Operators of refineries, fuel depots and chemical plants need a wheeled inspection robot for rounds in areas where explosive gas may be present. It has to read gauges, find hot spots, detect gas and listen, by day and night, so that people enter these areas less often. The operator runs the robots and pays for their repairs. Its own fitters must be able to change a battery, a wheel or the camera head with hand tools.

The robot drives on concrete, gravel and ramps, among people. If it touches someone while driving forwards or backwards, it must stop before a hard part reaches them, over its full width. It charges unattended, with no bare live contacts. Any closed space that gas can enter must withstand an ignition inside it.

The maker is a sheet-metal and machine shop with a small assembly team. It makes no hard moulds for a series of this size, and its fitters build each robot by hand.

| Need | Target or limit |
|---|---|
| Yearly volume | 120 |
| Length × width | at most 1,250 × 950 mm |
| Height, head at any angle | at most 1,200 mm |
| Mass | at most 275 kg |
| Speed on the level | at least 0.8 m/s |
| Slope, up and down | 20° |
| Single step | 60 mm |
| Supply and running time | 48 V; 3 h at a mean 400 W |
| Camera height | at least 750 mm |
| View | all round without unwinding; 80° up and down |
| Hazardous area | IEC 60079, zone 1 (Gb), gas group IIB, T4 |
| Ignition pressure in a closed space | 9.5 bar; 14 bar in test |
| Weather | outdoors, IP65; drives and charges from −20 to 60 °C |
| Battery change | one person, 30 min, camera head left in place |

---

**What the gas asks for**

Intrinsic safety cannot cover 400 W. A pressurised hull would need clean air for three hours and would shut down at every leak. I therefore let gas in and contain its ignition: flameproof enclosures with long, narrow joints that quench the flame. Plain joints are at least 12.5 mm long. Those round the large shafts are 26 mm long with a 0.15 mm gap.

One big chamber would need open cable ducts, along which an explosion builds up pressure. So hull, four wheel drives, column, two camera barrels and two lamps are separate chambers, and the leads between them are sealed.

The price is mass. I count about 305 kg, and size the loads for that: 305 × 9.81 / 4 = 748 N on each wheel, and three times that, 2.2 kN, over a bump.

**A hull that holds 9.5 bar**

The hull is a folded S355 channel, 8 mm thick, with welded end walls and a machined flange. Three ribs and the bulkhead keep the floor's free spans to 172 mm. A clamped strip then sees 0.95 × 172² / (2 × 8²) = 220 MPa. At 14 bar it sees 1.4 × 172² / (2 × 8²) = 324 MPa, below the steel's 355; a span of 186 mm would give 378. Plate 0.4 mm under its 8 mm would see 359, so it must be ordered without minus tolerance. The pressure test must show whether the floor keeps a set.

The cover is 25 mm of 6061. Steel of equal stiffness would be about 17 mm thick and weigh 53 kg instead of 26. Pressure inside the seal lifts it with 0.95 × 348 × 740 = 245 kN, or 6.8 kN on each of 36 M10 screws. They stand close to the walls, so that the cover prises little. At 14 bar a simply supported strip of it sees 0.75 × 1.4 × 348² / 25² = 203 of the alloy's 240 MPa; the stress round its 84 mm bore must be worked out before release.

Changing a battery through that cover would mean removing head, shell and 36 screws. Instead the 14.5 kg pack slides out backwards on rails. Four tail screws and sixteen hatch screws free it.

**Four driven wheels, no steering**

Steered wheels would need further flameproof actuators. I drive left and right wheels at different speeds instead, and accept the scrubbing.

- A 20° slope asks 305 × 9.81 × sin 20° × 0.188 / 4 = 48 N m of each wheel.
- Turning on the spot at a friction of 0.75 asks 748 × 0.75 × 620/734 × 0.188 = 89 N m.
- Lifting a wheel over a 60 mm step by torque alone asks 748 × 0.138 = 103 N m.

A 1.27 N m servo motor with a 60:1 planetary reducer gives 76 N m before losses, 68 rated and 120 at peak. Slopes are continuous duty; turns and steps must be short. The 1.5 N m brake holds 90 N m at the wheel.

Motors inside the hull would need shafts or chains to sprung wheels. Each wheel therefore has its own drive in a steel can, clamped to the suspension's upright. Two 30207 taper bearings carry the wheel, so the reducer carries torque only. At peak, the 8 mm key sees 120 / 0.0125 = 9.6 kN over 32 × 3 mm, or 100 MPa.

**Keeping four wheels on the ground**

A rigid frame would lift a wheel on uneven ground, and with it a quarter of the drive. Equal wishbones, 130 mm long, keep each wheel upright. Two springs of 37 N/mm stand 72 mm out on the lower arm, which makes 2 × 37 × (72/130)² = 23 N/mm at the wheel. Over 18 mm of travel its load changes by about 410 N. The arms and uprights are milled from 7075. Their bushes run dry on hardened stainless sleeves, so there is nothing to grease.

**A head that looks everywhere**

The cameras sit in two barrels, one each side of a column, at a height of 871 mm. A lamp hangs under each. A slip ring lets the head pan without end; the tilt cables only twist inside a hollow shaft.

Both axes use the same worm drive: a 0.65 N m stepper, a single-start worm and a 60-tooth bronze wheel, rated at 8 N m. The lead angle of 3.6° makes it self-locking, so neither axis needs a brake. About 5.4 kg of lamps, 130 mm below the tilt axis, ask 5.4 × 9.81 × 0.13 = 6.9 N m with the head tilted by 90°. The sunshades above offset a little of it. For pan, a 35 kg head whose centre lies 30 mm off the axis asks 3.5 N m on a 20° slope.

Column, barrels and lamps are turned from 304 tube and welded. It resists the weather without paint, and the joints can be bored after welding.

**Touching people gently**

A rubber safety edge runs across each end, 852 mm wide like the pods. At 736 mm it would leave the tyres 40 mm and the pods 58 mm uncovered on each side. With anything within 300 mm, the safety relay allows only 0.1 m/s. A touch then stops the robot in 3 mm to trip the edge, 5 mm in the 50 ms until the brakes bite, and 1 mm of braking. That is 9 mm on the level, while the rubber gives 11. Down 20°, motors that let go first would add 0.17 m/s in those 50 ms, so the relay must hold their torque until the brakes bite.

**Shell and batch size**

Without hard moulds, cowl, deck cover and nose are ABS sheet, thermoformed over raised tools and trimmed on a router. This asks for 3° of draft, rounded edges and no undercuts. Side panels and tail are flat or simply bent aluminium, easy to replace. The rims are sand cast in A356, as their spokes would waste most of a milled blank, and then turned. Small pod lids and caps are printed in ASA. All paint is static-dissipative.

**Wiring and bought parts**

Motors, bearings, cameras, lidar, gas detector, sounder, battery, servo drivers and computer are bought. Every outside lead ends in a plug on a flameproof socket in the hull, so the hull is wired and its cover closed before the shell goes on. Only the four wheel cables enter the hull through glands. Heat from drivers, computer, converter and brake resistors goes through five aluminium blocks into the hull floor. Charging is wireless, through a window in the nose.

**Building and repairing it**

Weld, machine, pressure-test and paint the hull. Fit sockets and electronics, then the wheel drives and dampers. The pan drive is built on the cover, which is then screwed down. Bumpers, pods, panels, battery, tail, nose, cowl and deck follow, with their leads plugged in along the way. The head is built on the bench and set on its spindle, where one plug connects it and two screws hold it. A wheel comes off with its hub cap and six M8 screws. Hand tools do both.

**Check against the brief**

- Length and width: met, 1,118 × 852 of 1,250 × 950 mm.
- Height: met, about 1,051 of 1,200 mm with a sunshade's front edge at its highest.
- Mass: missed, about 305 kg against 275. Cover, hatch and thick joints make up much of the excess. Lighter chambers would mean a new design: would you accept 305 kg?
- Speed: met, 3,000 / 60 = 50 rpm on 376 mm tyres, 0.98 m/s against 0.8.
- Slope: met going up, 48 of 68 N m. Going down: to be tested, as a full or cold battery refuses the energy. The resistors take 920 W for about 30 s, then the robot slows.
- Step: clearance met, 81 mm against 60 with the suspension fully compressed. Grip and torque to be tested.
- Running time: met with a new, warm battery, 48 × 30 / 400 = 3.6 h against 3; a pack below 83% of that must be replaced; in frost, to be tested.
- Camera height, pan and tilt: met, 871 mm against 750, endless pan, 90° up and down against 80°. Beyond about 35° down, though, the robot's own shell hides the ground ahead. Must you see it there? That takes another camera at the front edge.
- Rounds: cameras, lamps, microphone and gas detector are fitted, to be tested on gauges and hot spots. The detector knows only methane and hydrogen sulphide: which other gases matter?
- Zone 1, IIB, T4, 9.5 and 14 bar: to be tested. Hull floor and cover are the places to watch.
- IP65: to be tested.
- Temperature: −20 °C is to be tested, as the battery must warm itself there before it takes charge. Driving at 60 °C is to be tested too, with the battery estimated at 66 °C. Charging is missed above about 55 °C, where it pauses. A cure takes cells that charge well above those 66 °C, or a cooled dock: would you accept the pause?
- Stopping on touch: missed until the robot has rated sensors. The edges cover its full 852 mm and stop it in 9 mm on the level, to be tested. That depends on the ultrasonic sensors slowing the robot first, as a stop from full speed takes about 125 mm. The sensors chosen only switch and carry no safety rating. Safety-rated ones for zone 1, which see a person anywhere across the robot's width, must replace them before it may drive among people. Their make, number and places have still to be worked out.
- Charging without bare contacts: met, by a potted wireless receiver. Unattended docking isn't shown, as the dock has still to be designed.
- Battery change: head stays in place; the 30 min are to be tested.
- Volume: 120 a year suits these processes; the shop's hours are not costed.

One more trade-off: the stop button in the nose lies recessed, partly under the cowl's edge, and is hard to reach in a hurry. Two more therefore stand free on top of the cowl, one each side, each with its own lead and socket. All three are of one kind and need a key to release.

The model that follows has no rated sensors, no lighter chambers and no cure for hot charging yet. The sensors, the cover's bore and the stop on ramps hold up its release; mass, hot charging, the view down and the gases wait for your answers.

design.py (build123d, millimetres) builds the pieces and their assembly, and ends with product, the parts list, where each made piece names the folder of its shop programs. Its other words: bodies: what moves as one, the first standing still; joins: how the copies of a body hold; joints: a tree, each at 0 in the pose drawn; stops: copies that meet at the end of a range; loops: pins that close a linkage; couples: gears, screws, belts and cables; rolls: how it runs on the floor; springs: their two ends; cables: drawn only; order: each copy with the way it comes from, and how far; show: about six seconds of the product at work; along: threaded on before the wire is fixed; yearly: how many are made in a year; spec: the ratings, loads, sizes and flows of such a product; drives: what moves each axis; tools: tool points with their payload; tolerances: datums, sizes and fits that matter, by piece. Part 1 of 6:

FILE: design.py
"""Explosion-proof wheeled inspection robot: a flameproof hull on four sprung wheel drives, under a faceted shell, with a pan-tilt camera head.
x points to the robot's left, y to its rear, z up; the origin is on the floor between the axles."""
import functools
import math

from build123d import *


BASE = (Align.CENTER, Align.CENTER, Align.MIN)
HANG = (Align.CENTER, Align.CENTER, Align.MAX)
PITCH = {2: 0.4, 2.5: 0.45, 3: 0.5, 4: 0.7, 5: 0.8, 6: 1, 8: 1.25, 10: 1.5, 16: 1.5, 20: 1.5}  # M16 and M20 are gland threads
FINE_PITCH, CLEAR = 1.5, {2: 2.4, 2.5: 2.9, 3: 3.4, 4: 4.5, 5: 5.5, 6: 6.6, 8: 9, 10: 11}
X, Y, Z = Vector(1, 0, 0), Vector(0, 1, 0), Vector(0, 0, 1)


def tan(degrees):
    return math.tan(math.radians(degrees))


def polar(r, degrees):
    return r * math.cos(math.radians(degrees)), r * math.sin(math.radians(degrees))


def circle_of(d, count, start=0):
    return [polar(d / 2, start + 360 * k / count) for k in range(count)]


def both_sides(points):
    """A left half (x > 0) and its mirror image, in order round the outline."""
    return [*points, *[(-p[0], *p[1:]) for p in points[::-1]]]


def at_height(points, z):
    return [(x, y, z) for x, y in points]


# ---------------------------------------------------------------- stance
WHEELBASE, AXLE_Z = 620, 188
TYRE_D, TYRE_W, TYRE_X, TYRE_EDGE = 2 * AXLE_Z, 82, 367, 14
HUB_FACE, HUB_D, HUB_CAP_T, HUB_CAP_PCD = 376, 100, 9, 84
RIM_D, RIM_BORE, RIM_STEP_D, RIM_IN, RIM_OUT = 280, 256, 268, -48, 30  # lengths outboard from the hub face
SPOKES, SPOKE_ROOT_W, SPOKE_TIP_W, SPOKE_IN, SPOKE_OUT, SPOKE_DRAFT, RIM_DRAFT = 6, 38, 24, 4, 22, 8, 1.5

# ---------------------------------------------------------------- shell
COWL_T, DECK_T, NOSE_T, FORM_R, FORM_DRAFT = 4, 3, 3, 5, 3
BAND_LOW, BAND_TOP, COWL_TOP, SHOULDER_BEVEL = 430, 488, 560, 8
BAND_PLAN = [(208, -545), (314, -433), (314, 410), (196, 495)]  # the left half, front to rear
COWL_PLAN = [(228, -286), (277, -204), (277, 337), (208, 406)]
DECK_HALF, DECK_TOP, DECK_REAR_Z, DECK_FLANGE = 98, 636, 598, 10
DECK_TIP, DECK_TIP_BEVEL = (76, -494), 30
DECK_TIP_Z, RAMP_FOOT_Y, RAMP_FOOT_Z, RAMP_TOP_Y, DECK_STEP_Y, DECK_END_Y = 525, -287, 580, -195, 128, 310
WING_Y, WING_HALF, WING_TOP, WING_EDGE_Z = (294, 396), 148, 591, 574
SKIRT_X, SKIRT_LOW, SKIRT_TOP, PANEL_T = 292, 197, 480, 3
NOSE_HALF, NOSE_Y, NOSE_CORNER_Y, SHIELD_Y, CREST_Y = 202, -505, -439, -522, -532
SHIELD_FOOT_HALF, SHIELD_KNEE, SHIELD_BEVEL = 95, (176, 420), 22
CREST = [(38, 232), (52, 352), (44, 432)]  # half width and height, from the foot up
CHARGE_WINDOW, CHARGE_Z = (62, 72), 388
LOUVRES, LOUVRE_Z, LOUVRE_PITCH, LOUVRE_H, LOUVRE_OUT, LOUVRE_IN = 6, 227, 15, 6, 193, (141, 167)
CHEEK_PAD, CHEEK_PAD_H = [(232, 416), (274, 416), (256, 220), (226, 220)], 7
STOP_AT, STOP_HOLE_D, STOP_HEAD_D, STOP_LOCK_D = (101, 408), 74, 60, 28  # the button lies too deep to be gripped, and is released by a key in its middle
COWL_STOPS = both_sides([(246, -190)])  # two more stand free on top of the cowl, each above its own socket
TWIN_Z, TWIN_SLOT, SONAR_AT, SONAR_D, SONAR_SEAT_Y = 461, (68, 34), (235, 253), 30, -499
ARCH_HALF, ARCH_TOP, ARCH_LEG_W = 101, 357, 6
TAIL_Y, TAIL_HALF, TAIL_LOW, SIDE_END_Y, REAR_SONAR_AT = 485, 190, 300, 413, (155, 330)
POD_X, POD_Y, POD_SIZE, POD_R, POD_T, POD_LOW, POD_SHOULDER, POD_TOP = 349, -8, (154, 148), 42, 1.5, 156, 586, 600
POD_CAP_X, POD_CAP, POD_CAP_TOP, POD_CAP_BEVEL = 356, (74, 94), 667, 9
POD_VENTS, POD_VENT, POD_VENT_Z, HOSE_D = (-18, -9, 9, 18), (4, 24), 630, 6  # in the rear face of each cap
LIDAR_Y, LIDAR_D, LIDAR_LOW, LIDAR_TOP, LIDAR_BASE, LIDAR_LID = -394, 90, 525, 611, 18, 12
ANTENNA_X, ANTENNA_Y, ANTENNA_PITCH, ANTENNA_D, ANTENNA_H = 238, 296, 45, 20, 206
BEACON_AT, BEACON_H, SWITCH_Y, SWITCH_RING_D, SWITCH_D = (165, 106), 67, 250, 74, 44
BUMPER_Y, BUMPER_W, BUMPER_TOP, BUMPER_H, BUMPER_HALF, BUMPER_T = -559, 38, 186, 25, 426, 8
REAR_BUMPER_HALF, BUMPER_R, NOSE_STOP_X, NOSE_STOP = 426, 18, 148, (30, 34, 5)

# ---------------------------------------------------------------- head; lengths along a barrel run forward from the tilt axis
MAST_Y, TILT_Z = -19, 871
COLUMN_D, COLUMN_BORE, COLUMN_LOW, COLUMN_TOP, COLUMN_CAP_PCD = 140, 128, 637, 945, 112
MAST_RING_D, MAST_RING_BORE, MAST_RING_H, MAST_RING_PCD = 170, 143, 14, 152
BARREL_X, BARREL_D, BARREL_BORE, BARREL_HALF, BARREL_PCD, LID_T, SPIGOT_L = 164, 118, 100, 85, 109, 9, 20
LAMP_DROP, LAMP_D, LAMP_BORE, LAMP_FRONT, LAMP_PCD, LAMP_NECK_AT, LAMP_NECK_D = 130, 90, 75, 80, 81, 26, 22
SHORT_LAMP_L, LONG_LAMP_L = 91, 141
CAMERA_WINDOW_D, LAMP_WINDOW_D, THERMAL_WINDOW_D, THERMAL_Z, OVAL, OVAL_Z = 74, 63, 42, 21, (44, 20), -27
GUARD_D, GUARD_T, GUARD_RING_T, GUARD_PCD, GUARD_PITCH, GUARD_BAR = 66, 2, 3, 57, 11, 2.4
SHADE_R, SHADE_T, SHADE_ANGLE, SHADE_ENDS, SHADE_RISE, SHADE_POSTS, SHADE_CORNER = 88, 1.5, 106, (-136, 153), 94, (-55, 55), 4
WIPER_AT, WIPER_PARK, WIPER_L, WIPER_TAIL, WIPER_SWEEP = (42.5, -10), 129, 76, 26, 65

# ---------------------------------------------------------------- hull
EXPLOSION_BAR = 9.5  # gas of group IIB at -20 deg C; hull, drive cans, column, barrels and lamps hold it, and are tested at 14
# Flameproof joints, IEC 60079-1, gas group IIB: a plain one is 12.5 long or more, with its seal outside that length; round a shaft over 25 it is 25 long, with a gap of 0.2 at most;
# a threaded one has 8 and five turns or more. Where leads pass from one chamber to the next they are potted, so that no explosion can pile up pressure ahead of itself.
TUB_HALF, TUB_END, TUB_LOW, TUB_TOP, TUB_T, TUB_R, WALL_T = 180, 380, 295, 471, 8, 18, 10
RIB_Y, RIB_H = (-190, -15, 210), 65
FLOOR_Z, WALL_Y, BULKHEAD_Y, BULKHEAD_T, BULKHEAD_TOP = TUB_LOW + TUB_T, 376, 112, 6, 466
JOINT_Z, COVER_T, MOUTH, COVER, COVER_Y, SEAL_WAY, SEAL_CORD, SEAL_GROOVE = 485, 25, (336, 728), (452, 858), 7, (348, 740, 20), 3, (4, 2.3)
COVER_TOP, COVER_THREAD_L = JOINT_Z + COVER_T, 12
COVER_SCREW_X, COVER_SCREW_Y, COVER_PITCH, COVER_SEAT, COVER_WASHER_T, COVER_EYE_X = 196, -392, 67, (21, 5), 2, 212  # the screws stand near the walls, so that the cover prises little
COVER_ROWS = [COVER_SCREW_Y + k * COVER_PITCH for k in range(13)]
COVER_SCREWS = both_sides([(COVER_SCREW_X, y) for y in COVER_ROWS]) + [(k * COVER_PITCH, y) for y in (COVER_ROWS[0], COVER_ROWS[-1]) for k in range(-2, 3)]
COVER_EYES = both_sides([(COVER_EYE_X, COVER_ROWS[k] + COVER_PITCH / 2) for k in (1, 10)])
# The battery slides out backward through a hatch behind the tail, under the cowl's band; head, deck, cowl and cover stay on.
HATCH_Z, HATCH_WAY, HATCH_LAND, HATCH_T, HATCH_SEAL_AT, HATCH_SCREW_AT, FRAME_HALF, FRAME_T, FRAME_THREAD_L = 369, (296, 118, 10), 34, 19, 5, 22, 202, 19, 11.5
HATCH, HATCH_SEAL, HATCH_RING = ([size + 2 * more for size in HATCH_WAY[:2]] for more in (HATCH_LAND, HATCH_SEAL_AT, HATCH_SCREW_AT))
HATCH_SCREWS = both_sides([(HATCH_RING[0] * i / 10, HATCH_RING[1] * j / 6) for i, j in ((1, -3), (3, -3), (5, -3), (5, -1), (5, 1), (5, 3), (3, 3), (1, 3))])  # from the hatch's middle
FRAME_PLATE_T, FRAME_LAND = 20, 6  # the flange overhangs the frame's face; a strip under it is left unfaced, for its weld and to let the cutter pass
HATCH_Y, FRAME_CLAMPS, TAIL_SCREWS, TAIL_THREAD_L = TUB_END + FRAME_T, both_sides([(193, -70), (193, 75)]), both_sides([(128, 325), (128, 420)]), 8
# Every lead from outside ends in a keyed plug, on a flameproof socket in the front wall (x) or in a side (y, z); only the wheels' cables run through glands.
END_SOCKETS, END_SOCKET_Z, SIDE_SOCKETS = [34 * k for k in range(-4, 5)], 350, [(-70, 385), (70, 385), (160, 410), (210, 410), (160, 360), (210, 360), (-190, 410)]
SOCKET_NOSE_D, SOCKET_NOSE, PLUG_END, FLOOR_GLAND_AT = 18, (8, 20), 50, (28, 55)
GLAND_THREAD_L, GLAND_BOSS_D, GLAND_BOSS_H, GLAND_HOLE_D = 12, 36, 14, 22
BOSS_D, BOSS_H, BOSS_THREAD_L, PLATE_T = 20, 12, 8, 4
PLATE_Z = FLOOR_Z + BOSS_H
PLATE_SCREWS = both_sides([(143, -328), (143, -110), (60, 90)])
# Under each hot unit a block and a gap pad lead the heat into the hull's floor: centre and angle of each.
BRIDGE, GAP_PAD_T, BRIDGES = (110, 60, 10), 2.5, [((118, 0), 90), ((-118, 0), 90), ((-74, -250), 0), ((75, -270), 0), ((-62, -312), 0)]
BATTERY_FRONT, BATTERY, RAIL, RAIL_X, BATTERY_PINS, BATTERY_PIN_D, BATTERY_PADS, BATTERY_PAD = 128, (288, 260, 114), (20, 250, 8), 100, both_sides([(120, 345)]), 12, both_sides([(105, 0)]), (30, 12.5)
BATTERY_PLUG_AT, BATTERY_PLUG, BATTERY_SOCKET, BATTERY_SOCKET_PITCH = (-86, 400), (36, 18), (44, 26, 20), 56
BRACKET_T, BRACKET_W, BRACKET_Z, BRACKET_Y, PANEL_SCREW_Z = 5, 40, 437, (-345, -130, 120, 345), 462
CARRIER_HALF, CARRIER_Y, CARRIER_Z = 145, TAIL_Y - PANEL_T, (384, 478)
CARRIER_SCREWS, CHARGER, GROMMET_HOLE_D = both_sides([(75, PANEL_SCREW_Z), (120, PANEL_SCREW_Z)]), (90, 100, 32), 14
LUG_Z, LUG_W, LUG_T, LUG_END, EAR_T, EAR_END, POD_RIB_W = (326, 450), 64, 8, 266, 4, 214, 18  # lugs, ears and ribs bear a push of 2000 N on a pod
LUG_SCREWS, LUG_ACCESS_D = [(228, 18), (252, -18)], 14  # the lower lug and ear are turned over, so that the upper screws and their driver come up through their spare holes
COWL_POSTS, COWL_RESTS, STRIP_X, STRIP_Y = both_sides([(68, -200), (68, 200)]), both_sides([(160, -215), (160, 330)]), 116.5, (-274, 274)
COWL_REST_D, LARGE_WASHER_T, ANTENNA_PLATE_W, ANTENNA_PLATE_T = 40, 1, 30, 2
STRIP_FEEDS = both_sides([(STRIP_X, STRIP_Y[0] + 12)])
LIDAR_POSTS, LIDAR_SCREWS, LIDAR_LEAD = [(-28, -340), (28, -340), (0, -303)], [(0, LIDAR_Y + 28), (-22, LIDAR_Y - 16), (22, LIDAR_Y - 16)], (0, LIDAR_Y - 34)
BUMPER_SCREW_X, BUMPER_SCREW_Z, BUMPER_TAB, EDGE_SCREWS, TOW_HOLE = (133, 157), 228, (120, 170, 244), (-360, 0, 360), (134, 268, 20)
# Of its 22 of rubber a safety edge gives 11, and the cowl stands 11 behind the front one. With anything within 300 the robot creeps at 0.1 m/s, which the safety relay watches;
# a touch then stops it in 9: 3 to trip the edge, 5 in the 50 ms until the brakes bite, and 1 of braking.
EDGE_LIP = 22
STEM_D, O_RING_DEPTH, O_RING_WIDTH, LID_RING, SWITCH_SEAT_D = 16, 1.6, 2.7, -4.2, 50
POD_UNIT_SCREWS, POD_LEAD_Z, POD_GLAND, SERVICE_AT, SERVICE_D = (352, 418), 385, (16, 3), (-STOP_AT[0], STOP_AT[1]), 32
# Each unit on the equipment plate: centre, body (between its feet, across, high), and the angle of the line through its two screws.
UNITS = {"left drive": ((118, 0), (150, 76, 48), 90), "right drive": ((-118, 0), (150, 76, 48), 90), "computer": ((-74, -262), (118, 84, 55), 0), "converter": ((40, -270), (70, 60, 38), 90),
         "router": ((110, -270), (70, 62, 45), 90), "safety relay": ((48, -160), (80, 45, 70), 90), "contactor": ((110, -160), (56, 50, 60), 90), "inertial sensor": ((-20, -93), (30, 18, 18), 0),
         "pan drive": ((-64, 0), (70, 26, 50), 90), "barrier": ((64, 0), (70, 26, 50), 90), "isolator": ((90, -330), (60, 20, 30), 0), "breaker": ((85, -98), (60, 18, 60), 0),
         "left resistor": ((-62, -316), (116, 15, 60), 0), "right resistor": ((-62, -333), (116, 15, 60), 0)}
UNIT_FOOT, UNIT_FOOT_T = 12, 3
POWER_PLUGS = {"plus": (-54, 24), "minus": (-54, -9), "left branch": (54, 30), "right branch": (54, 3), "low volts": (52, -29)}
HEAD_PLUGS = {"supply": (0, -37), "motor supply": (0.5, 37), "stepper": (15, 37), "encoder": (-13, 37), "wiper": (-31, 15), "left lamp": (-31, -8), "right lamp": (31, -8), "left camera": (-31, -24),
              "right camera": (31, -24)}
POWER_BOARD, POWER_BOARD_AT, HEAD_BOARD, LAMP_BOARD_D, LAMP_BOARD_PITCH, BOARD_T, BOARD_EDGE, BOARD_POST = (146, 90), (-64, -155), (76, 90), 68, 58, 1.6, 5, 8
LEDS, LENS_D, LENS_H = circle_of(42, 6, 30), 20, 11

PIVOT_X, ARM_L, PIVOT_RISE, PIN_D, PIN_BORE, BUSH_D, BUSH_L = 200, 130, 75, 12, 8.2, 14, 12
ARM_T, ARM_END, ARM_HALF, ARM_FORK_HALF, ARM_LEG_W, LUG_HALF = 22, 12, 50.7, 40, 17, 22
CHEEK_GAP, CHEEK_T, ARM_FORK_GAP = 52, 8, LUG_HALF + 1.2
DAMPER_X, DAMPER_TOP_Z, DAMPER_EYE_W, DAMPER_STROKE = 272, 335, 25, 10
DAMPER_L = DAMPER_TOP_Z - (AXLE_Z - PIVOT_RISE)
DAMPER_Y = CHEEK_GAP + CHEEK_T + DAMPER_EYE_W / 2
SPRING_D, SPRING_WIRE, SPRING_COILS, SPRING_L, SPRING_FREE, SPRING_DROP = 40, 6, 9, 130, 143, 26  # 37 N/mm: a wheel's load can change by 410 N within its travel
BUMP_RUBBER = (22, 12)

# ---------------------------------------------------------------- wheel drive; lengths run outboard from the joint of housing and can
DRIVE_X, FLANGE_D, FLANGE_T, FLANGE_PCD, UPRIGHT_T = 308, 124, 10, 111, 24
HOUSING_D, HOUSING_IN, HOUSING_OUT, HOUSING_SPIGOT_D, CUP_GAP = 88, -44, 53, 87, 10
TAPER_BORE, TAPER_D, TAPER_T, TAPER_CUP, TAPER_CONE, CUP_SHOULDER_D = 35, 72, 18.25, 15, 17, 64  # bearing 30207
CUP_SEAT, CONE_SEAT = TAPER_D - 0.04, TAPER_BORE + 0.03  # press fits, P7 and n6
SLEEVE_D, SLEEVE_L, JOURNAL_D, FLAME_GAP, SEAL_D, SEAL_W = 74, 34, 45, 0.15, 62, 7  # a flame path 26 long
NUT_D, NUT_T, NUT_PITCH, TAB_T, TAB_W, TAB_FLOOR = 52, 8, 1.5, 1.25, 6, 15  # lock nut KM 7, set with an axial socket, and tab washer MB 7
CAN_D, CAN_NECK_D, CAN_NECK, CAN_BORE, CAN_END, CAN_THREAD, CAN_THREAD_L, CAN_SEAL_D, CAN_CAP_L = 92, 98, -58, 80, -266, 86, 8, 83, 25
AXLE_FLANGE_D, AXLE_FLANGE_T, AXLE_PILOT_D, WHEEL_PCD, WHEEL_SEAT, TAIL_D, TAIL = 84, 12, 40, 64, 13, 25, (-83, -39)
KEY_W, KEY_H, KEY_L, KEY_AT, KEY_DEPTH = 8, 7, 40, -61, 4  # DIN 6885 A
REDUCER_PCD, REDUCER_FLANGE_D, REDUCER_FLANGE_T, REDUCER_END, MOTOR_END, BRAKE_END, ENCODER_END, WHEEL_RATIO = 79, 86, 6, -112, -194, -223, -238, 60
FLANGE_SCREWS, REDUCER_SCREWS = circle_of(FLANGE_PCD, 6), circle_of(REDUCER_PCD, 8, 22.5)
MOTOR_PLUG, MOTOR_PLUG_R, MOTOR_PLUG_TURNS = (8, 14, 13), 28, (45, 225)  # phases; brake and encoder
WHEEL_BOLTS, HUB_CAP_SCREWS = circle_of(WHEEL_PCD, SPOKES), circle_of(HUB_CAP_PCD, SPOKES, 30)

# ---------------------------------------------------------------- pan and tilt
PEDESTAL_D, PEDESTAL_TOP_D, PEDESTAL_SPIGOT_D, PEDESTAL_PCD, PEDESTAL_H, PAN_CUPS = 156, 168, 84, 106, DECK_TOP - DECK_T - COVER_TOP, (20, 70)
PEDESTAL_THREAD_L, PEDESTAL_SEAL_D, PEDESTAL_LIP, RING_THREAD_L = 18, 144, 14, 9  # the seal lies outside the screws and their flame path
GUTTER_D, GUTTER_W, GUTTER_DEPTH, DRAIN_D, DRAIN_DROP, DRAIN_WAYS = 124, 20, 9, 6, 7, [X, Y, -X, -Y]  # for the rain that runs down the column
PEDESTAL_SCREWS, RING_SCREWS, COLUMN_CAP_SCREWS = circle_of(PEDESTAL_PCD, 6, 30), circle_of(MAST_RING_PCD, 4, 45), circle_of(COLUMN_CAP_PCD, 4)
TURNTABLE_LOW, TURNTABLE_TOP, COLUMN_SCREW_Z, TURNTABLE_STEP_Z, TURNTABLE_RING_Z = 634, 672, 644, 650, 654
STUB_D, STUB_SEAL_D, COLUMN_MOUTH_D, COLUMN_SEAT_D = 40, 36, 133, 131  # each O-ring lies on the smaller size, and passes the screw holes untouched
LID_GAP, COLUMN_GAP = 0.1, 0.05  # flame gaps on the diameter; the column holds over 2 litres, so its spigots fit closer (IEC 60079-1, IIB)
COLUMN_SCREW_WAYS, COLUMN_THREAD_L, HEAD_DOG_WAYS, HEAD_DOG_THREAD_L = [Vector(way) for way in circle_of(2, 8, 22.5)], 10, [Y, -X], 10
HEAD_SOCKET_BORE, HEAD_SOCKET_Z, HEAD_PLUG_H, SOCKET_THREAD_L, BUSHING_L, BUSHING_HEAD, POTTING_L = 26, 652, 28, 13, 10, 4, 25
SHAFT_D, SHAFT_BORE, SHAFT_PLAY, DOG_D, DOG_L, DOG_TIP, ENCODER_PLATE_Z, ENCODER_PLATE_T = 30, 16, 0.03, 6, 10, 3.5, JOINT_Z - 60, 3
ENCODER_POSTS, READER_SCREWS, SLIP_RING_SCREWS = [(-30, -38), (30, -38)], [(-13, -38), (13, -38)], circle_of(35, 3, 90)
MODULE, TEETH, WORM_D, WORM_HALF, WORM_COLLAR_D, WORM_JOURNAL_D, BACKLASH, WORM_SCREW_AT = 1, 60, 16, 13, 13, 10, 0.02, -22
LEAD_ANGLE = math.degrees(math.asin(MODULE / WORM_D))
WORM_LEAD, GEAR_D = math.pi * MODULE / math.cos(math.radians(LEAD_ANGLE)), TEETH * MODULE / math.cos(math.radians(LEAD_ANGLE))
WORM_OFFSET, GEAR_W, GEAR_THROAT, GEAR_HUB_D, GEAR_HUB_TOP, GEAR_SCREW_AT = (GEAR_D + WORM_D) / 2, 10, 1.4, 46, 19, 12
FORK_GAP, FORK_NEAR, FORK_FAR, FORK_SIDES, FORK_TOP, FORK_FLOOR, FORK_BASE = 27, -37, 36, (17, 57), -21, 22, 27
FORK_SCREWS, WORM_BEARING_D, WORM_BEARING_W, NEMA_PITCH, NEMA_PILOT_H = [(-15, 49.5), (15, 49.5)], 22, 6, 31, 2  # bearing 6900; NEMA 17 face
WORM_JOURNAL_FIT = WORM_JOURNAL_D + 0.01  # a press fit, k6
WORM_SEAT_D, PAN_GEAR_Z, FORK_HANGERS, FORK_BEVEL, MESH_HOLE_D = WORM_BEARING_D - 0.01, JOINT_Z - FORK_BASE, [(38, -16), (38, 16)], 3, 6
STAND_T, STAND_X, STAND_TOE, STAND_SCREWS, HEAD_BOARD_RISE = 3, 22, 47, [(39, -22), (39, 22)], 55
TRUNNION_D, TRUNNION, TILT_BEARING_D, TILT_BEARING_W, THRUST_T, NECK_D, NECK_SCREW_AT, TILT_SHAFT_HALF = 56, (42, 84), 42, 7, 1, 46, 9, 119  # bearing 61806
COLUMN_RING_BORE, COLUMN_RING_H, LEDGE_BORE, LEDGE_T = 100, COLUMN_TOP - TILT_Z - FORK_FAR, 68, 8
TILT_BORE, TILT_SEAL_D, TILT_STEP, TILT_SEAT, CABLE_SLOT = 14, 27, 99, TRUNNION[1] - 2 * TILT_BEARING_W - 0.5, (-26, 26, 12)
TILT_FLAME_BORE = SHAFT_D - SHAFT_PLAY + FLAME_GAP  # 26 long
NECK_X, NECK_RING_X = TRUNNION[1] + THRUST_T + 0.1, TILT_STEP + 2
NECK_L, NECK_STEP = TILT_SHAFT_HALF + 1 - NECK_X, TILT_STEP + 0.5 - NECK_X
BARREL_SCREWS, CAMERA_BEZEL_SCREWS, LAMP_SPANNER_HOLES, GUARD_SCREWS = circle_of(BARREL_PCD, 4, 45), circle_of(BARREL_PCD, 4), circle_of(LAMP_PCD, 4, 45), circle_of(GUARD_PCD, 6, 30)
LID_FLOOR, LID_RECESS_D, GLASS_LIP, GLASS_T, LAMP_BACK_T, LAMP_BOARD_AT = 12, 90, 4, 8, 13, 55
CAMERA_SEAT_D, LAMP_SEAT_D, THERMAL_SEAT_D, OVAL_STEP, GLASS_WASHER_T, CLIP_T, CLIP_GROOVE = 78, 68, 47, 4, 1, 2.5, (1.5, 2.65)  # circlips DIN 472
RETAINER_T, RETAINER_SCREWS, RETAINER_THREAD_L = 2, both_sides([(33, -16), (33, 16)]), 5
LAMP_SEAL_D, LAMP_SEAL_L, LAMP_THREAD, LAMP_SPIGOT_L, LAMP_SPANNER_HOLE = 80, 8, 78, 22, (4, 3)
LAMP_THREAD_L, TRAY_THREAD_L = 7, 4.5  # 3 of metal or more stays under every blind hole in a flameproof wall
TRAY_T, TRAY_W, TRAY_Y, TRAY_END, TRAY_SCREWS, CAMERA_SCREWS = 3, 50, -36, 60, [(-15, -20), (15, -20)], (-15, 35)
SHADE_HOLE_D, GUSSET_T, WIPER_BUSH_D, WIPER_BUSH_L, WIPER_BORE, WIPER_SEAL_DEPTH, WIPER_THREAD_L = 5, 4, 4.5, 18, 3.03, 1.3, 7
POST_D, WIPER_HUB, WIPER_T, WIPER_W, WIPER_SHAFT_D, LAMP_NECK_SPAN = 12, (0.5, 8.5), 2, 9, 3, (-91.5, -52)
LAMP_NECK_BORE, BLADE_AT, BLADE_L, BLADE_TOP, BLADE_STUD_D = 12, 45, 54, 4.6, 2
LEAF_T, LEAF_W, LEAF_R, LEAF_SCREWS, LEAF_FREE = 0.3, 5, 1.5, [(9, 0), (14, 0)], 6  # bent 6 degrees further than it sits: 2.9 at the blade's middle and 0.9 N, or 0.016 N a mm of lip


# ================================================================ helpers
def aim(origin, z_dir, x_dir=None):
    """A place whose z axis points along z_dir."""
    return Plane(origin=origin, z_dir=z_dir, x_dir=x_dir or (Z if abs(Vector(z_dir).Z) < 0.9 else X)).location


def on_mast(points):
    return [(x, y + MAST_Y) for x, y in points]


def profile(*corners):
    """Half the section of a round piece, from corners (diameter, z) or (diameter, z, chamfer)."""
    spots, points = [Vector(c[0] / 2, c[1]) for c in corners], []
    for k, corner in enumerate(corners):
        beside = (spots[k - 1], spots[(k + 1) % len(spots)]) if len(corner) > 2 else ()
        points += [spots[k] + (other - spots[k]).normalized() * corner[2] for other in beside] or [spots[k]]
    with BuildSketch(Plane.XZ) as half:
        Polygon(*points, align=None)
    return half.sketch


def turned(*corners):
    with BuildPart() as part:
        revolve(profile(*corners), Axis.Z)
    return part.part


def outline(corners, plane=Plane.XY):
    """A face from corners (x, y) or (x, y, radius)."""
    points = [c[:2] for c in corners]
    turns = sum(a[0] * b[1] - a[1] * b[0] for a, b in zip(points, points[1:] + points[:1]))
    with BuildSketch(plane) as face:
        Polygon(*(points if turns > 0 else points[::-1]), align=None)
        for corner in corners:
            if len(corner) > 2:
                fillet(face.vertices().sort_by_distance((*corner[:2], 0))[0], corner[2])
    return face.sketch


def folded(line, t, r, plane=Plane.XY):
    """The section of bent sheet: one face follows this line, the metal lies t thick on its left, and each bend has the inside radius r."""
    points = [Vector(p) for p in line]
    lefts = [Z.cross((b - a).normalized()) for a, b in zip(points, points[1:])]
    near, far = [], []
    for k, point in enumerate(points):
        a, b = lefts[max(k - 1, 0)], lefts[min(k, len(lefts) - 1)]
        other, turn = point + (a + b) * (t / (1 + a.dot(b))), a.cross(b).Z
        near.append((point.X, point.Y, *[r + t * (turn > 0)] * (abs(turn) > 1e-6)))
        far.append((other.X, other.Y, *[r + t * (turn < 0)] * (abs(turn) > 1e-6)))
    return outline(near + far[::-1], plane)


@functools.cache
def tapped(d, depth):
    """A blind tapped hole, down from z = 0, with the tap drill's run-out under it."""
    core, floor = d - PITCH[d], -depth - 2 * PITCH[d]
    with BuildPart() as hole:
        revolve(profile((0, 0), (d, 0), (d, -depth), (core, -depth), (core, floor), (0, floor - core / 2 / tan(70))), Axis.Z)
    return hole.part


@functools.cache
def countersunk(d, depth):
    """A clearance hole for an ISO 10642 screw, down from z = 0."""
    head = 2.24 * d
    with BuildPart() as hole:
        revolve(profile((0, 0), (head, 0), (CLEAR[d], (CLEAR[d] - head) / 2), (CLEAR[d], -depth), (0, -depth)), Axis.Z)
    return hole.part


def drill_point(d):
    return d / 2 / tan(59)


@functools.cache
def blind(d, depth):
    """A drilled hole, down from z = 0, whose full diameter reaches that depth."""
    with BuildPart() as hole:
        revolve(profile((0, 0), (d, 0), (d, -depth), (0, -depth - drill_point(d))), Axis.Z)
    return hole.part


DOG_SEAT = (DOG_D + 0.1, DOG_TIP - drill_point(0.1 + DOG_D / 5))  # a dog screw is tightened onto the floor of this hole, which takes up the play of its hub


def ring_groove(d, z):
    """The corners of a groove for a 2 mm O-ring in a spigot of that diameter, from z upward."""
    return [(d, z), (d - 2 * O_RING_DEPTH, z), (d - 2 * O_RING_DEPTH, z + O_RING_WIDTH), (d, z + O_RING_WIDTH)]


def facets(corners):
    """The faces, as (point, outward normal), of the block that these corners span."""
    return [(face.center(), face.normal_at()) for face in ConvexPolyhedron(corners, mode=Mode.PRIVATE).faces()]


def bevel(faces, start, end, wide):
    """A narrow face in place of the edge that two of these faces share."""
    a, b = (normal for point, normal in faces if all(abs((corner - point).dot(normal)) < 0.01 for corner in (start, end)))
    return start - (a + b).normalized() * wide / 2 * tan(a.get_angle(b) / 2), a + b


def walls(plan, z, low):
    """The floor and the drafted walls of a block that has this plan, counter-clockwise, at the height z."""
    ways = [(Vector(*a, z), (Vector(b) - Vector(a)).normalized()) for a, b in zip(plan, plan[1:] + plan[:1])]
    return [(Z * low, -Z), *[(point, way.cross(Z) + Z * tan(FORM_DRAFT)) for point, way in ways]]


def roof(y, z, slope=0):
    return Vector(0, y, z), Vector(0, -slope, 1)


def faceted(faces, less, radius):
    """The block inside these faces with its edges rounded to that radius, made smaller all round by less."""
    with BuildPart() as block:
        Box(3000, 3000, 3000)
        for point, normal in faces:
            split(bisect_by=Plane(point - normal.normalized() * radius, z_dir=normal), keep=Keep.BOTTOM)
        offset(amount=radius - less, kind=Kind.ARC)
    return block.part


# ================================================================ shell: ABS, thermoformed over raised tools and trimmed on the router
# All paint is static-dissipative (under 1 GOhm, IEC 60079-0). On plastic it runs under the screws and over the bonded seams, and so leads to hull and earthing strap.
BONNET_SLOPE = (COWL_TOP - BAND_TOP) / (COWL_PLAN[0][1] - BAND_PLAN[0][1])
ANTENNAS = [(ANTENNA_X, ANTENNA_Y + k * ANTENNA_PITCH) for k in (-1, 0, 1)]


def bonnet_z(y):
    return min(COWL_TOP, COWL_TOP + (y - COWL_PLAN[0][1]) * BONNET_SLOPE)


@functools.cache
def cowl_form(less):
    """The cowl's outer form, or with less = COWL_T the tool that it is drawn over."""
    crown = [face for face in facets(at_height(both_sides(BAND_PLAN), BAND_TOP) + at_height(both_sides(COWL_PLAN), COWL_TOP)) if face[1].Z > 0]
    shoulders = [bevel(crown, Vector(side * BAND_PLAN[1][0], BAND_PLAN[1][1], BAND_TOP), Vector(side * COWL_PLAN[1][0], COWL_PLAN[1][1], COWL_TOP), SHOULDER_BEVEL) for side in (1, -1)]
    return faceted(walls(both_sides(BAND_PLAN), BAND_TOP, BAND_LOW - 40) + crown + shoulders, less, FORM_R + COWL_T)


def cowl_openings():
    """What is routed out of the cowl from above."""
    with BuildSketch() as openings:
        with Locations((0, MAST_Y)):
            Circle(PEDESTAL_TOP_D / 2 + 3)
        with Locations((0, LIDAR_Y + 40)):
            RectangleRounded(LIDAR_D + 30, LIDAR_D + 110, 20)  # under the deck cover
        with Locations((0, SWITCH_Y)):
            Circle(SWITCH_D / 2 + 8)
        with Locations(*[(side * (POD_X + 20), POD_Y) for side in (1, -1)]):
            RectangleRounded(POD_SIZE[0] + 43, POD_SIZE[1] + 3, POD_R + 1.5)
    return openings.sketch


def make_cowl():
    with BuildPart() as cowl:
        add(cowl_form(0))
        add(cowl_form(COWL_T), mode=Mode.SUBTRACT)
        split(bisect_by=Plane.XY.offset(BAND_LOW))
        extrude(cowl_openings(), COWL_TOP + 1, mode=Mode.SUBTRACT)
        with Locations(*at_height([*ANTENNAS, BEACON_AT], COWL_TOP)):
            Hole(STEM_D / 2 + 0.25, COWL_T)
        with Locations(*at_height(COWL_STOPS, COWL_TOP)):
            Hole(22.4 / 2, COWL_T)
        with Locations(*at_height(COWL_POSTS, COWL_TOP)):
            Hole(CLEAR[6] / 2, COWL_T)  # room for the plastic to grow
        with Locations(*at_height(STRIP_FEEDS, COWL_TOP)):
            Hole(2.5, COWL_T)
        with BuildSketch(Plane((0, BAND_PLAN[0][1], TWIN_Z), X, Y)):
            SlotOverall(*TWIN_SLOT)
        extrude(amount=15, both=True, mode=Mode.SUBTRACT)
    return cowl.part


@functools.cache
def deck_form(less):
    """The deck cover's outer form on a bed that copies the cowl, or with less = DECK_T its tool."""
    low, side = BAND_LOW, DECK_HALF + (DECK_TOP - DECK_TIP_Z) * tan(FORM_DRAFT)
    tongue = (RAMP_FOOT_Z - DECK_TIP_Z) / (RAMP_FOOT_Y - DECK_TIP[1])
    spine = walls(both_sides([DECK_TIP, (side, DECK_TIP[1] + DECK_TIP_BEVEL), (side, DECK_END_Y)]), DECK_TIP_Z, low) + [roof(RAMP_FOOT_Y, RAMP_FOOT_Z, tongue), roof(0, DECK_REAR_Z)]
    hump = walls(both_sides([(DECK_HALF - 2, DECK_TIP[1] + 60), (DECK_HALF - 2, DECK_END_Y - 30)]), DECK_TOP, low + 10)
    hump += [roof(RAMP_FOOT_Y, RAMP_FOOT_Z, (DECK_TOP - RAMP_FOOT_Z) / (RAMP_TOP_Y - RAMP_FOOT_Y)), roof(0, DECK_TOP), roof(DECK_STEP_Y, DECK_TOP, -1)]
    wing = walls(both_sides([(WING_HALF, y) for y in WING_Y]), WING_EDGE_Z, low) + [roof(0, WING_TOP), *[(Vector(s * WING_HALF, 0, WING_EDGE_Z), Vector(s, 0, 1)) for s in (1, -1)]]
    bed = walls(both_sides([(WING_HALF + 60, BAND_PLAN[k][1]) for k in (0, 3)]), BAND_TOP, low - 20)
    bed += [roof(0, COWL_TOP + DECK_T), roof(COWL_PLAN[0][1], COWL_TOP + DECK_T * math.hypot(1, BONNET_SLOPE), BONNET_SLOPE)]
    with BuildPart() as form:
        add(faceted(bed, less, FORM_R + COWL_T + DECK_T))
        for faces in (spine, hump, wing):
            add(faceted(faces, less, DECK_T + 4))
    return form.part


def deck_trim():
    edge, tip_y, wing = DECK_HALF + 5 + DECK_FLANGE, DECK_TIP[1] - 7, WING_HALF + DECK_FLANGE
    return outline(both_sides([(DECK_TIP[0] + 4, tip_y, 6), (edge, DECK_TIP[1] + DECK_TIP_BEVEL - 2, 6), (edge, WING_Y[0] - DECK_FLANGE, 11), (wing, WING_Y[0] - DECK_FLANGE, 6), (wing, WING_Y[1] + 7, 6)]), Plane.XY.offset(BAND_TOP))


def deck_openings():
    with BuildSketch() as openings:
        for y, d in ((MAST_Y, MAST_RING_BORE), (LIDAR_Y, LIDAR_D + 2), (SWITCH_Y, SWITCH_SEAT_D + 0.5)):
            with Locations((0, y)):
                Circle(d / 2)
    return openings.sketch


def make_deck_cover():
    with BuildPart() as deck:
        add(deck_form(0))
        add(deck_form(DECK_T), mode=Mode.SUBTRACT)
        extrude(deck_trim(), DECK_TOP, mode=Mode.INTERSECT)
        extrude(deck_openings(), DECK_TOP, mode=Mode.SUBTRACT)
        with Locations(*at_height(on_mast(RING_SCREWS), DECK_TOP)):
            Hole(2, DECK_T)
    return deck.part


def corner_y(x):
    """Where the nose's corner facet lies at that x."""
    return NOSE_Y + (abs(x) - NOSE_HALF) * (NOSE_CORNER_Y - NOSE_Y) / (SKIRT_X - NOSE_HALF)


@functools.cache
def nose_form(less):
    """The nose's outer form, running on past its trim lines, or with less = NOSE_T its tool."""
    low, top, wide, radius = SKIRT_LOW - 40, SKIRT_TOP + 40, SKIRT_X + 40, NOSE_T + 3
    face = both_sides([(x, y, z) for x, y in ((NOSE_HALF, NOSE_Y), (wide, corner_y(wide))) for z in (low, top)])
    lean = (SHIELD_KNEE[0] - SHIELD_FOOT_HALF) / (SHIELD_KNEE[1] - SKIRT_LOW)
    rim = [(SHIELD_FOOT_HALF - 30 * lean, low + 10), SHIELD_KNEE, (SHIELD_KNEE[0], top - 10)]
    shield = both_sides([(x + SHIELD_BEVEL * k, SHIELD_Y + (NOSE_Y - SHIELD_Y) * k, z) for x, z in rim for k in (0, 1.8)])
    crest = both_sides([(x + 8 * k, CREST_Y + (SHIELD_Y - CREST_Y) * k, z + way * 8 * k) for (x, z), way in zip(CREST, (-1, 0, 1)) for k in (0, 2.2)])
    middle = [sum(p[k] for p in CHEEK_PAD) / 4 for k in (0, 1)]
    pad = [(x + math.copysign(6 * k, x - middle[0]) + 9 * k, corner_y(x + math.copysign(6 * k, x - middle[0]) + 9 * k) - CHEEK_PAD_H + 22 * k, z + math.copysign(10 * k, z - middle[1])) for x, z in CHEEK_PAD for k in (0, 1)]
    seat = revolve(outline([(0, less), (SONAR_D / 2 + 11 - less, less, NOSE_T + 1 - less), (SONAR_D / 2 + 14 - less, 45), (0, 45)], Plane.XZ), Axis.Z, mode=Mode.PRIVATE)  # flat, for the sensor's nuts
    with BuildPart() as form:
        for corners in (face, shield, crest, pad, [(-x, y, z) for x, y, z in pad]):
            add(faceted(facets(corners), less, radius))
        for side in (1, -1):
            with Locations(aim((side * SONAR_AT[0], SONAR_SEAT_Y, SONAR_AT[1]), Y)):
                add(seat)
    return form.part


def nose_openings():
    """What is routed out of the nose from the front; x across, y the height."""
    with BuildSketch() as openings:
        with Locations((0, CHARGE_Z)):
            RectangleRounded(*CHARGE_WINDOW, 3)
        with Locations(STOP_AT):
            Circle(STOP_HOLE_D / 2)
        with Locations(*both_sides([SONAR_AT])):
            Circle(SONAR_D / 2 + 0.25)
        with Locations((0, TWIN_Z)):
            Circle(STEM_D / 2 + 0.25)
        for k in range(LOUVRES):
            inner = LOUVRE_IN[0] + (LOUVRE_IN[1] - LOUVRE_IN[0]) * k / (LOUVRES - 1)
            with Locations(*both_sides([((inner + LOUVRE_OUT) / 2, LOUVRE_Z + k * LOUVRE_PITCH)])):
                SlotOverall(LOUVRE_OUT - inner, LOUVRE_H)
    return openings.sketch


def make_nose():
    with BuildPart() as nose:
        add(nose_form(0))
        add(nose_form(NOSE_T), mode=Mode.SUBTRACT)
        with Locations((0, NOSE_CORNER_Y, SKIRT_LOW)):
            Box(2 * SKIRT_X, 200, SKIRT_TOP - SKIRT_LOW, align=(Align.CENTER, Align.MAX, Align.MIN), mode=Mode.INTERSECT)
        extrude(Plane.XZ * nose_openings(), 600, mode=Mode.SUBTRACT)
        with Locations(*[aim((x, SHIELD_Y, z), -Y) for x, z in CARRIER_SCREWS]):
            Hole(CLEAR[5] / 2 + 0.5, NOSE_T)  # behind the cowl's band
    return nose.part


def side_panel(way):
    """The panel ahead of the pod (way = -1) or behind it, lying flat: x runs along the robot, y up."""
    beside = POD_SIZE[1] / 2 - POD_R + math.sqrt(POD_R ** 2 - (POD_X - POD_SIZE[0] / 2 + POD_R - SKIRT_X) ** 2) + 1
    pod, near = POD_Y + way * beside, way * (WHEELBASE / 2 - ARCH_HALF)
    far, edge, low = (-WHEELBASE / 2 - ARCH_HALF, NOSE_CORNER_Y + 0.5, SKIRT_LOW) if way < 0 else (SIDE_END_Y - ARCH_LEG_W, SIDE_END_Y, TAIL_LOW)
    end = [(far, ARCH_TOP, 3), (far, low), (edge, low), (edge, SKIRT_TOP)]
    with BuildPart() as panel:
        extrude(outline([(pod, SKIRT_TOP), (pod, SKIRT_LOW), (near, SKIRT_LOW, 3), (near, ARCH_TOP, 3), *end]), PANEL_T)
        with Locations(*[(y, PANEL_SCREW_Z) for y in BRACKET_Y if y * way > 0]):
            Hole(CLEAR[6] / 2)  # behind the cowl's band
    return panel.part


def make_front_side_panel():
    return side_panel(-1)


def make_rear_side_panel():
    return side_panel(1)


TAIL_LINE = [(SKIRT_X - 1, SIDE_END_Y + 3), (TAIL_HALF, TAIL_Y), (-TAIL_HALF, TAIL_Y), (1 - SKIRT_X, SIDE_END_Y + 3)]


def make_tail():
    with BuildPart() as tail:
        extrude(folded(TAIL_LINE, PANEL_T, 4, Plane.XY.offset(TAIL_LOW)), SKIRT_TOP - TAIL_LOW)
        with Locations(*[(side * (TAIL_HALF - 8 + 60), TAIL_Y - 50, ARCH_TOP) for side in (1, -1)]):
            Box(120, 200, 100, align=HANG, mode=Mode.SUBTRACT)
        for spots, d in ((TAIL_SCREWS, CLEAR[6]), (both_sides([REAR_SONAR_AT]), SONAR_D + 0.5), ([SERVICE_AT], 22.4)):
            with Locations(*[aim((x, TAIL_Y, z), Y) for x, z in spots]):
                Hole(d / 2, PANEL_T)
    return tail.part


def make_switch_ring():
    with BuildPart() as ring:
        revolve(profile((22.3, -7), (SWITCH_SEAT_D, -7, 0.5), (SWITCH_SEAT_D, 0), (SWITCH_RING_D, 0), (SWITCH_RING_D, 3, 1), (SWITCH_D + 0.4, 3), (SWITCH_D + 0.4, -3), (22.3, -3)), Axis.Z)
    return ring.part


# ================================================================ pods: x points away from the hull; z = 0 is the floor for the sleeve, and the piece's own base for the others
POD_SEAM = POD_SIZE[1] / 2 - POD_R - 4  # the seam lies in the wall toward the hull
POD_LINE = [(-POD_SIZE[0] / 2, POD_SEAM - 0.1), *[(x * POD_SIZE[0] / 2, y * POD_SIZE[1] / 2) for x, y in ((-1, -1), (1, -1), (1, 1), (-1, 1))], (-POD_SIZE[0] / 2, POD_SEAM + 0.1)]


def make_pod_sleeve():
    with BuildPart() as sleeve:
        extrude(folded(POD_LINE, POD_T, POD_R - POD_T, Plane.XY.offset(POD_LOW)), POD_SHOULDER - POD_LOW)
        for z, d in ((POD_LEAD_Z, POD_GLAND[0] + 1), *[(z, CLEAR[5]) for z in POD_UNIT_SCREWS]):
            with Locations(aim((-POD_SIZE[0] / 2, 0, z), -X)):
                Hole(d / 2, POD_T)
    return sleeve.part


def make_pod_lid():
    rise, inside = POD_TOP - POD_SHOULDER, POD_T + 0.3
    with BuildPart() as lid:
        with BuildSketch():
            RectangleRounded(*POD_SIZE, POD_R)
        extrude(amount=rise)
        chamfer(lid.faces().sort_by(Axis.Z)[-1].edges(), rise - 2, rise - 4, reference=lid.faces().sort_by(Axis.Z)[-1])
        with BuildSketch():
            RectangleRounded(POD_SIZE[0] - 2 * inside, POD_SIZE[1] - 2 * inside, POD_R - inside)
        extrude(amount=-12)  # a spigot, bonded into the sleeve
        for z, less in ((-12, 5), (0, 5), (rise - 4, 15)):
            with BuildSketch(Plane.XY.offset(z)):
                RectangleRounded(POD_SIZE[0] - 2 * less, POD_SIZE[1] - 2 * less, POD_R - less)
        loft(ruled=True, mode=Mode.SUBTRACT)
        with Locations((POD_CAP_X - POD_X, 0, rise)):
            Box(POD_CAP[0] - 13.4, POD_CAP[1] - 13.4, 4, align=HANG, mode=Mode.SUBTRACT)
    return lid.part


def make_pod_cap():
    high = POD_CAP_TOP - POD_TOP
    with BuildPart() as cap:
        Box(*POD_CAP, high, align=BASE)
        chamfer(cap.edges().filter_by(Axis.Z), 4)
        with Locations((0, 0, high)):
            Wedge(POD_CAP[0] + 2 * (high - POD_CAP_BEVEL), high, POD_CAP[1] + 2 * (high - POD_CAP_BEVEL), high, high, POD_CAP[0] + high - 2 * POD_CAP_BEVEL, POD_CAP[1] + high - 2 * POD_CAP_BEVEL,
                  rotation=(90, 0, 0), align=(Align.CENTER, Align.MAX, Align.CENTER), mode=Mode.INTERSECT)
        Box(POD_CAP[0] - 14, POD_CAP[1] - 14, 4, align=HANG)  # a spigot, bonded into the lid
        with Locations((0, 0, -4)):
            Box(POD_CAP[0] - 20, POD_CAP[1] - 20, high, align=BASE, mode=Mode.SUBTRACT)
        with BuildSketch(Plane((0, 0, POD_VENT_Z - POD_TOP), X, Y)):
            Circle(HOSE_D / 2 + 0.1)  # takes the end of the gas detector's hose
            with Locations(*[(x, 0) for x in POD_VENTS]):
                Rectangle(*POD_VENT)  # the pod draws like a chimney
        extrude(amount=POD_CAP[1], mode=Mode.SUBTRACT)
    return cap.part


def lug(start, end, t, d):
    with BuildPart() as plate:
        extrude(outline([(start, -LUG_W / 2), (end, -LUG_W / 2, 5), (end, LUG_W / 2, 5), (start, LUG_W / 2)]), t)
        with Locations(*LUG_SCREWS):
            Hole(d / 2)
        with Locations(*[(x, -y) for x, y in LUG_SCREWS]):
            Hole(LUG_ACCESS_D / 2)
    return plate.part


def make_pod_lug():
    return lug(TUB_HALF, LUG_END, LUG_T, 8)


def make_pod_ear():
    return lug(POD_X - POD_SIZE[0] / 2, EAR_END, EAR_T, CLEAR[8] + 0.6)


def make_pod_rib():  # welded into the sleeve behind each ear, so that the thin wall isn't bent
    with BuildPart() as rib:
        with BuildSketch():
            for less, mode in ((POD_T + 0.2, Mode.ADD), (POD_T + POD_RIB_W, Mode.SUBTRACT)):
                RectangleRounded(POD_SIZE[0] - 2 * less, POD_SIZE[1] - 2 * less, POD_R - less, mode=mode)
        extrude(amount=EAR_T)
    return rib.part


# ================================================================ bumpers
CHEEK_FACE = WHEELBASE / 2 + CHEEK_GAP + CHEEK_T
EDGE_SCREW_Y = BUMPER_Y + (EDGE_LIP + BUMPER_W) / 2
BUMPER_LINE = [(BUMPER_Y + EDGE_LIP, BUMPER_TOP - BUMPER_T), (-CHEEK_FACE, BUMPER_TOP - BUMPER_T), (-CHEEK_FACE, BUMPER_TAB[2])]  # y, z

def bumper_plate(half):
    back, (inner, outer, _) = BUMPER_Y + BUMPER_W, BUMPER_TAB
    plan = both_sides([(half, BUMPER_Y), (half, back), (274, back, 5), (198, -477, 5), (outer, -445, 5), (outer, 0), (inner, 0), (inner, back, 4)])
    with BuildPart() as plate:
        extrude(folded(BUMPER_LINE, BUMPER_T, BUMPER_R, Plane.YZ), half, both=True)
        extrude(outline(plan), BUMPER_TAB[2], mode=Mode.INTERSECT)
        for side in (1, -1):
            extrude(outline([(side * 166, back, 2), (side * 220, back, 2), (side * 166, back + 32, 2)]), BUMPER_TOP, mode=Mode.SUBTRACT)
        with Locations(*[aim((side * x, -CHEEK_FACE - BUMPER_T, BUMPER_SCREW_Z), -Y) for x in BUMPER_SCREW_X for side in (1, -1)]):
            Hole(CLEAR[8] / 2 + 0.5, BUMPER_T)
        with Locations(*[(x, EDGE_SCREW_Y, BUMPER_TOP) for x in EDGE_SCREWS]):
            Hole(5 / 2, BUMPER_T)
    return plate.part


def make_front_bumper_plate():
    return bumper_plate(BUMPER_HALF)


def make_rear_bumper_plate():
    return bumper_plate(REAR_BUMPER_HALF)


def make_nose_stop():  # welded on the front bumper plate, it takes a knock on the nose's lower edge
    wide, high, thick = NOSE_STOP
    with BuildPart() as stop:
        extrude(outline(both_sides([(wide / 2, 0), (wide / 2, high, 5)])), thick)
    return stop.part


# ================================================================ hull: a welded flameproof box, Ex db IIB
TUB_LINE = [(-TUB_HALF, TUB_TOP), (-TUB_HALF, TUB_LOW), (TUB_HALF, TUB_LOW), (TUB_HALF, TUB_TOP)]  # x, z
FLOOR_GLANDS = [(side * FLOOR_GLAND_AT[0], way * FLOOR_GLAND_AT[1]) for way in (-1, 1) for side in (1, -1)]
GLAND_BOSSES = [aim(at, -Z) for at in at_height(FLOOR_GLANDS, TUB_LOW)] + [aim((side * TUB_HALF, y, z), X * side) for side in (1, -1) for y, z in SIDE_SOCKETS]


def make_hull_tub():
    with BuildPart() as tub:
        extrude(folded(TUB_LINE, TUB_T, TUB_R, Plane.XZ), TUB_END, both=True)
        with Locations(*GLAND_BOSSES):
            Hole(GLAND_HOLE_D / 2, TUB_T)
    return tub.part


def make_gland_boss():
    with BuildPart() as boss:
        revolve(profile((20, 0), (GLAND_BOSS_D, 0), (GLAND_BOSS_D, GLAND_BOSS_H, 1), (20, GLAND_BOSS_H)), Axis.Z)  # M20 x 1.5
    return boss.part


CRADLE = (TUB_HALF, TUB_LOW, TUB_R + TUB_T - 1)  # the inside corner of what is welded round the tub's bend


def make_floor_rib():
    """It lies flat: x across the robot, y up."""
    wall = TUB_LOW + TUB_R + TUB_T
    with BuildPart() as rib:
        extrude(outline(both_sides([CRADLE, (TUB_HALF, wall), (TUB_HALF + TUB_T, wall), (TUB_HALF + TUB_T, TUB_LOW - 20, 20), (70, TUB_LOW - RIB_H, 40)])), TUB_T)
    return rib.part


def cross_wall(top):
    return outline(both_sides([(TUB_HALF - TUB_T - 0.3, FLOOR_Z, TUB_R + 0.5), (TUB_HALF - TUB_T - 0.3, top)]))


def make_hull_end_wall():
    with BuildPart() as wall:
        extrude(cross_wall(TUB_TOP), WALL_T)
        with Locations(*[(x, END_SOCKET_Z) for x in END_SOCKETS]):
            Hole(20 / 2)  # M20 x 1.5
    return wall.part


BATTERY_SOCKET_SCREWS = [(BATTERY_PLUG_AT[0] + way * BATTERY_SOCKET_PITCH / 2, BATTERY_PLUG_AT[1]) for way in (-1, 1)]


def make_bulkhead():
    """It takes the battery's socket and guide pins, whichever way round it is welded in."""
    with BuildPart() as wall:
        extrude(cross_wall(BULKHEAD_TOP), BULKHEAD_T)
        with BuildSketch():
            with Locations(*both_sides([BATTERY_PLUG_AT])):
                RectangleRounded(BATTERY_SOCKET[0] + 1, BATTERY_SOCKET[1] + 1, 3)
        extrude(amount=BULKHEAD_T, mode=Mode.SUBTRACT)
        for spots, d in ((both_sides(BATTERY_SOCKET_SCREWS), 4), (BATTERY_PINS, BATTERY_PIN_D + 1)):
            with Locations(*spots):
                Hole(d / 2)
    return wall.part


def make_battery_rail():
    with BuildPart() as rail:
        with BuildSketch():
            RectangleRounded(*RAIL[:2], 4)
        extrude(amount=RAIL[2])
    return rail.part


def make_hatch_frame():
    """The hull's rear wall. It lies flat about the hatch's middle, y up, and its upper face is a flame path."""
    with BuildPart() as frame:
        extrude(outline(both_sides([(FRAME_HALF, -HATCH[1] / 2, 16), (FRAME_HALF, TUB_TOP - HATCH_Z)])), FRAME_T)
        with Locations((0, TUB_TOP - HATCH_Z, 0)):
            Box(2 * FRAME_HALF, FRAME_LAND, FRAME_PLATE_T, align=(Align.CENTER, Align.MAX, Align.MIN))
        with BuildSketch():
            RectangleRounded(*HATCH_WAY)
        extrude(amount=FRAME_T, mode=Mode.SUBTRACT)
        with Locations(*at_height(HATCH_SCREWS, FRAME_T)):
            add(tapped(8, FRAME_THREAD_L), mode=Mode.SUBTRACT)
        with Locations(*FRAME_CLAMPS):
            Hole(CLEAR[6] / 2)  # outside the walls, to clamp the hull on the mill
    return frame.part


HATCH_SEAL_WAY, HATCH_POSTS = (*HATCH_SEAL, HATCH_WAY[2] + HATCH_SEAL_AT), [(x, z - HATCH_Z) for x, z in TAIL_SCREWS]


def make_battery_hatch():
    """Its joint is 27 wide outside the seal, and 10 to the screw holes."""
    with BuildPart() as hatch:
        with BuildSketch():
            RectangleRounded(*HATCH, 12)
        extrude(amount=HATCH_T)
        extrude(seal_groove(HATCH_SEAL_WAY), SEAL_GROOVE[1], mode=Mode.SUBTRACT)
        with Locations(*HATCH_SCREWS):
            Hole(CLEAR[8] / 2)
        with Locations(*at_height(HATCH_POSTS, HATCH_T)):
            add(tapped(5, TAIL_THREAD_L), mode=Mode.SUBTRACT)
    return hatch.part


def seal_groove(way):
    with BuildSketch() as groove:
        for grow, mode in ((SEAL_GROOVE[0], Mode.ADD), (-SEAL_GROOVE[0], Mode.SUBTRACT)):
            RectangleRounded(way[0] + grow, way[1] + grow, way[2] + grow / 2, mode=mode)
    return groove.sketch


def make_hull_flange():
    with BuildPart() as flange:
        with BuildSketch():
            with Locations((0, COVER_Y)):
                RectangleRounded(*COVER, 12)
            RectangleRounded(*MOUTH, 14, mode=Mode.SUBTRACT)
        extrude(amount=TUB_TOP - JOINT_Z)
        extrude(seal_groove(SEAL_WAY), -SEAL_GROOVE[1], mode=Mode.SUBTRACT)
        with Locations(*COVER_SCREWS):
            Hole(10 / 2)  # outside the walls, so that no hole opens into the hull
    return flange.part


def make_hull_cover():
    with BuildPart() as cover:
        with BuildSketch():
            with Locations((0, COVER_Y)):
                RectangleRounded(*COVER, 12)
        extrude(amount=COVER_T)
        with Locations(*at_height(COVER_SCREWS, COVER_T)):
            CounterBoreHole(CLEAR[10] / 2, COVER_SEAT[0] / 2, COVER_SEAT[1])
        with Locations(*COVER_EYES):
            Hole(10 / 2)  # for jacking screws, and for the eye bolts that it is lifted by
        with Locations((0, MAST_Y, COVER_T)):
            CounterSinkHole(PEDESTAL_SPIGOT_D / 2, PEDESTAL_SPIGOT_D / 2 + 0.8, counter_sink_angle=90)
        with BuildSketch(Plane.XY.offset(COVER_T)):
            with Locations((0, MAST_Y)):
                Circle((PEDESTAL_SEAL_D + SEAL_GROOVE[0]) / 2)
                Circle((PEDESTAL_SEAL_D - SEAL_GROOVE[0]) / 2, mode=Mode.SUBTRACT)
        extrude(amount=-SEAL_GROOVE[1], mode=Mode.SUBTRACT)
        with Locations(*[aim(spot, -Z) for spot in on_mast(PEDESTAL_SCREWS)]):
            add(countersunk(6, COVER_T), mode=Mode.SUBTRACT)
        with Locations(*at_height(COWL_POSTS + LIDAR_POSTS, COVER_T)):
            add(tapped(5, COVER_THREAD_L), mode=Mode.SUBTRACT)
        for spots, d in ((FORK_SCREWS, 5), (ENCODER_POSTS, 4)):
            with Locations(*[aim(spot, -Z) for spot in on_mast(spots)]):
                add(tapped(d, COVER_THREAD_L), mode=Mode.SUBTRACT)
    return cover.part


def make_floor_boss():
    with BuildPart() as boss:
        revolve(profile((5, 0), (BOSS_D, 0), (BOSS_D, BOSS_H, 1), (6, BOSS_H), (6, BOSS_H - BOSS_THREAD_L), (5, BOSS_H - BOSS_THREAD_L)), Axis.Z)
    return boss.part
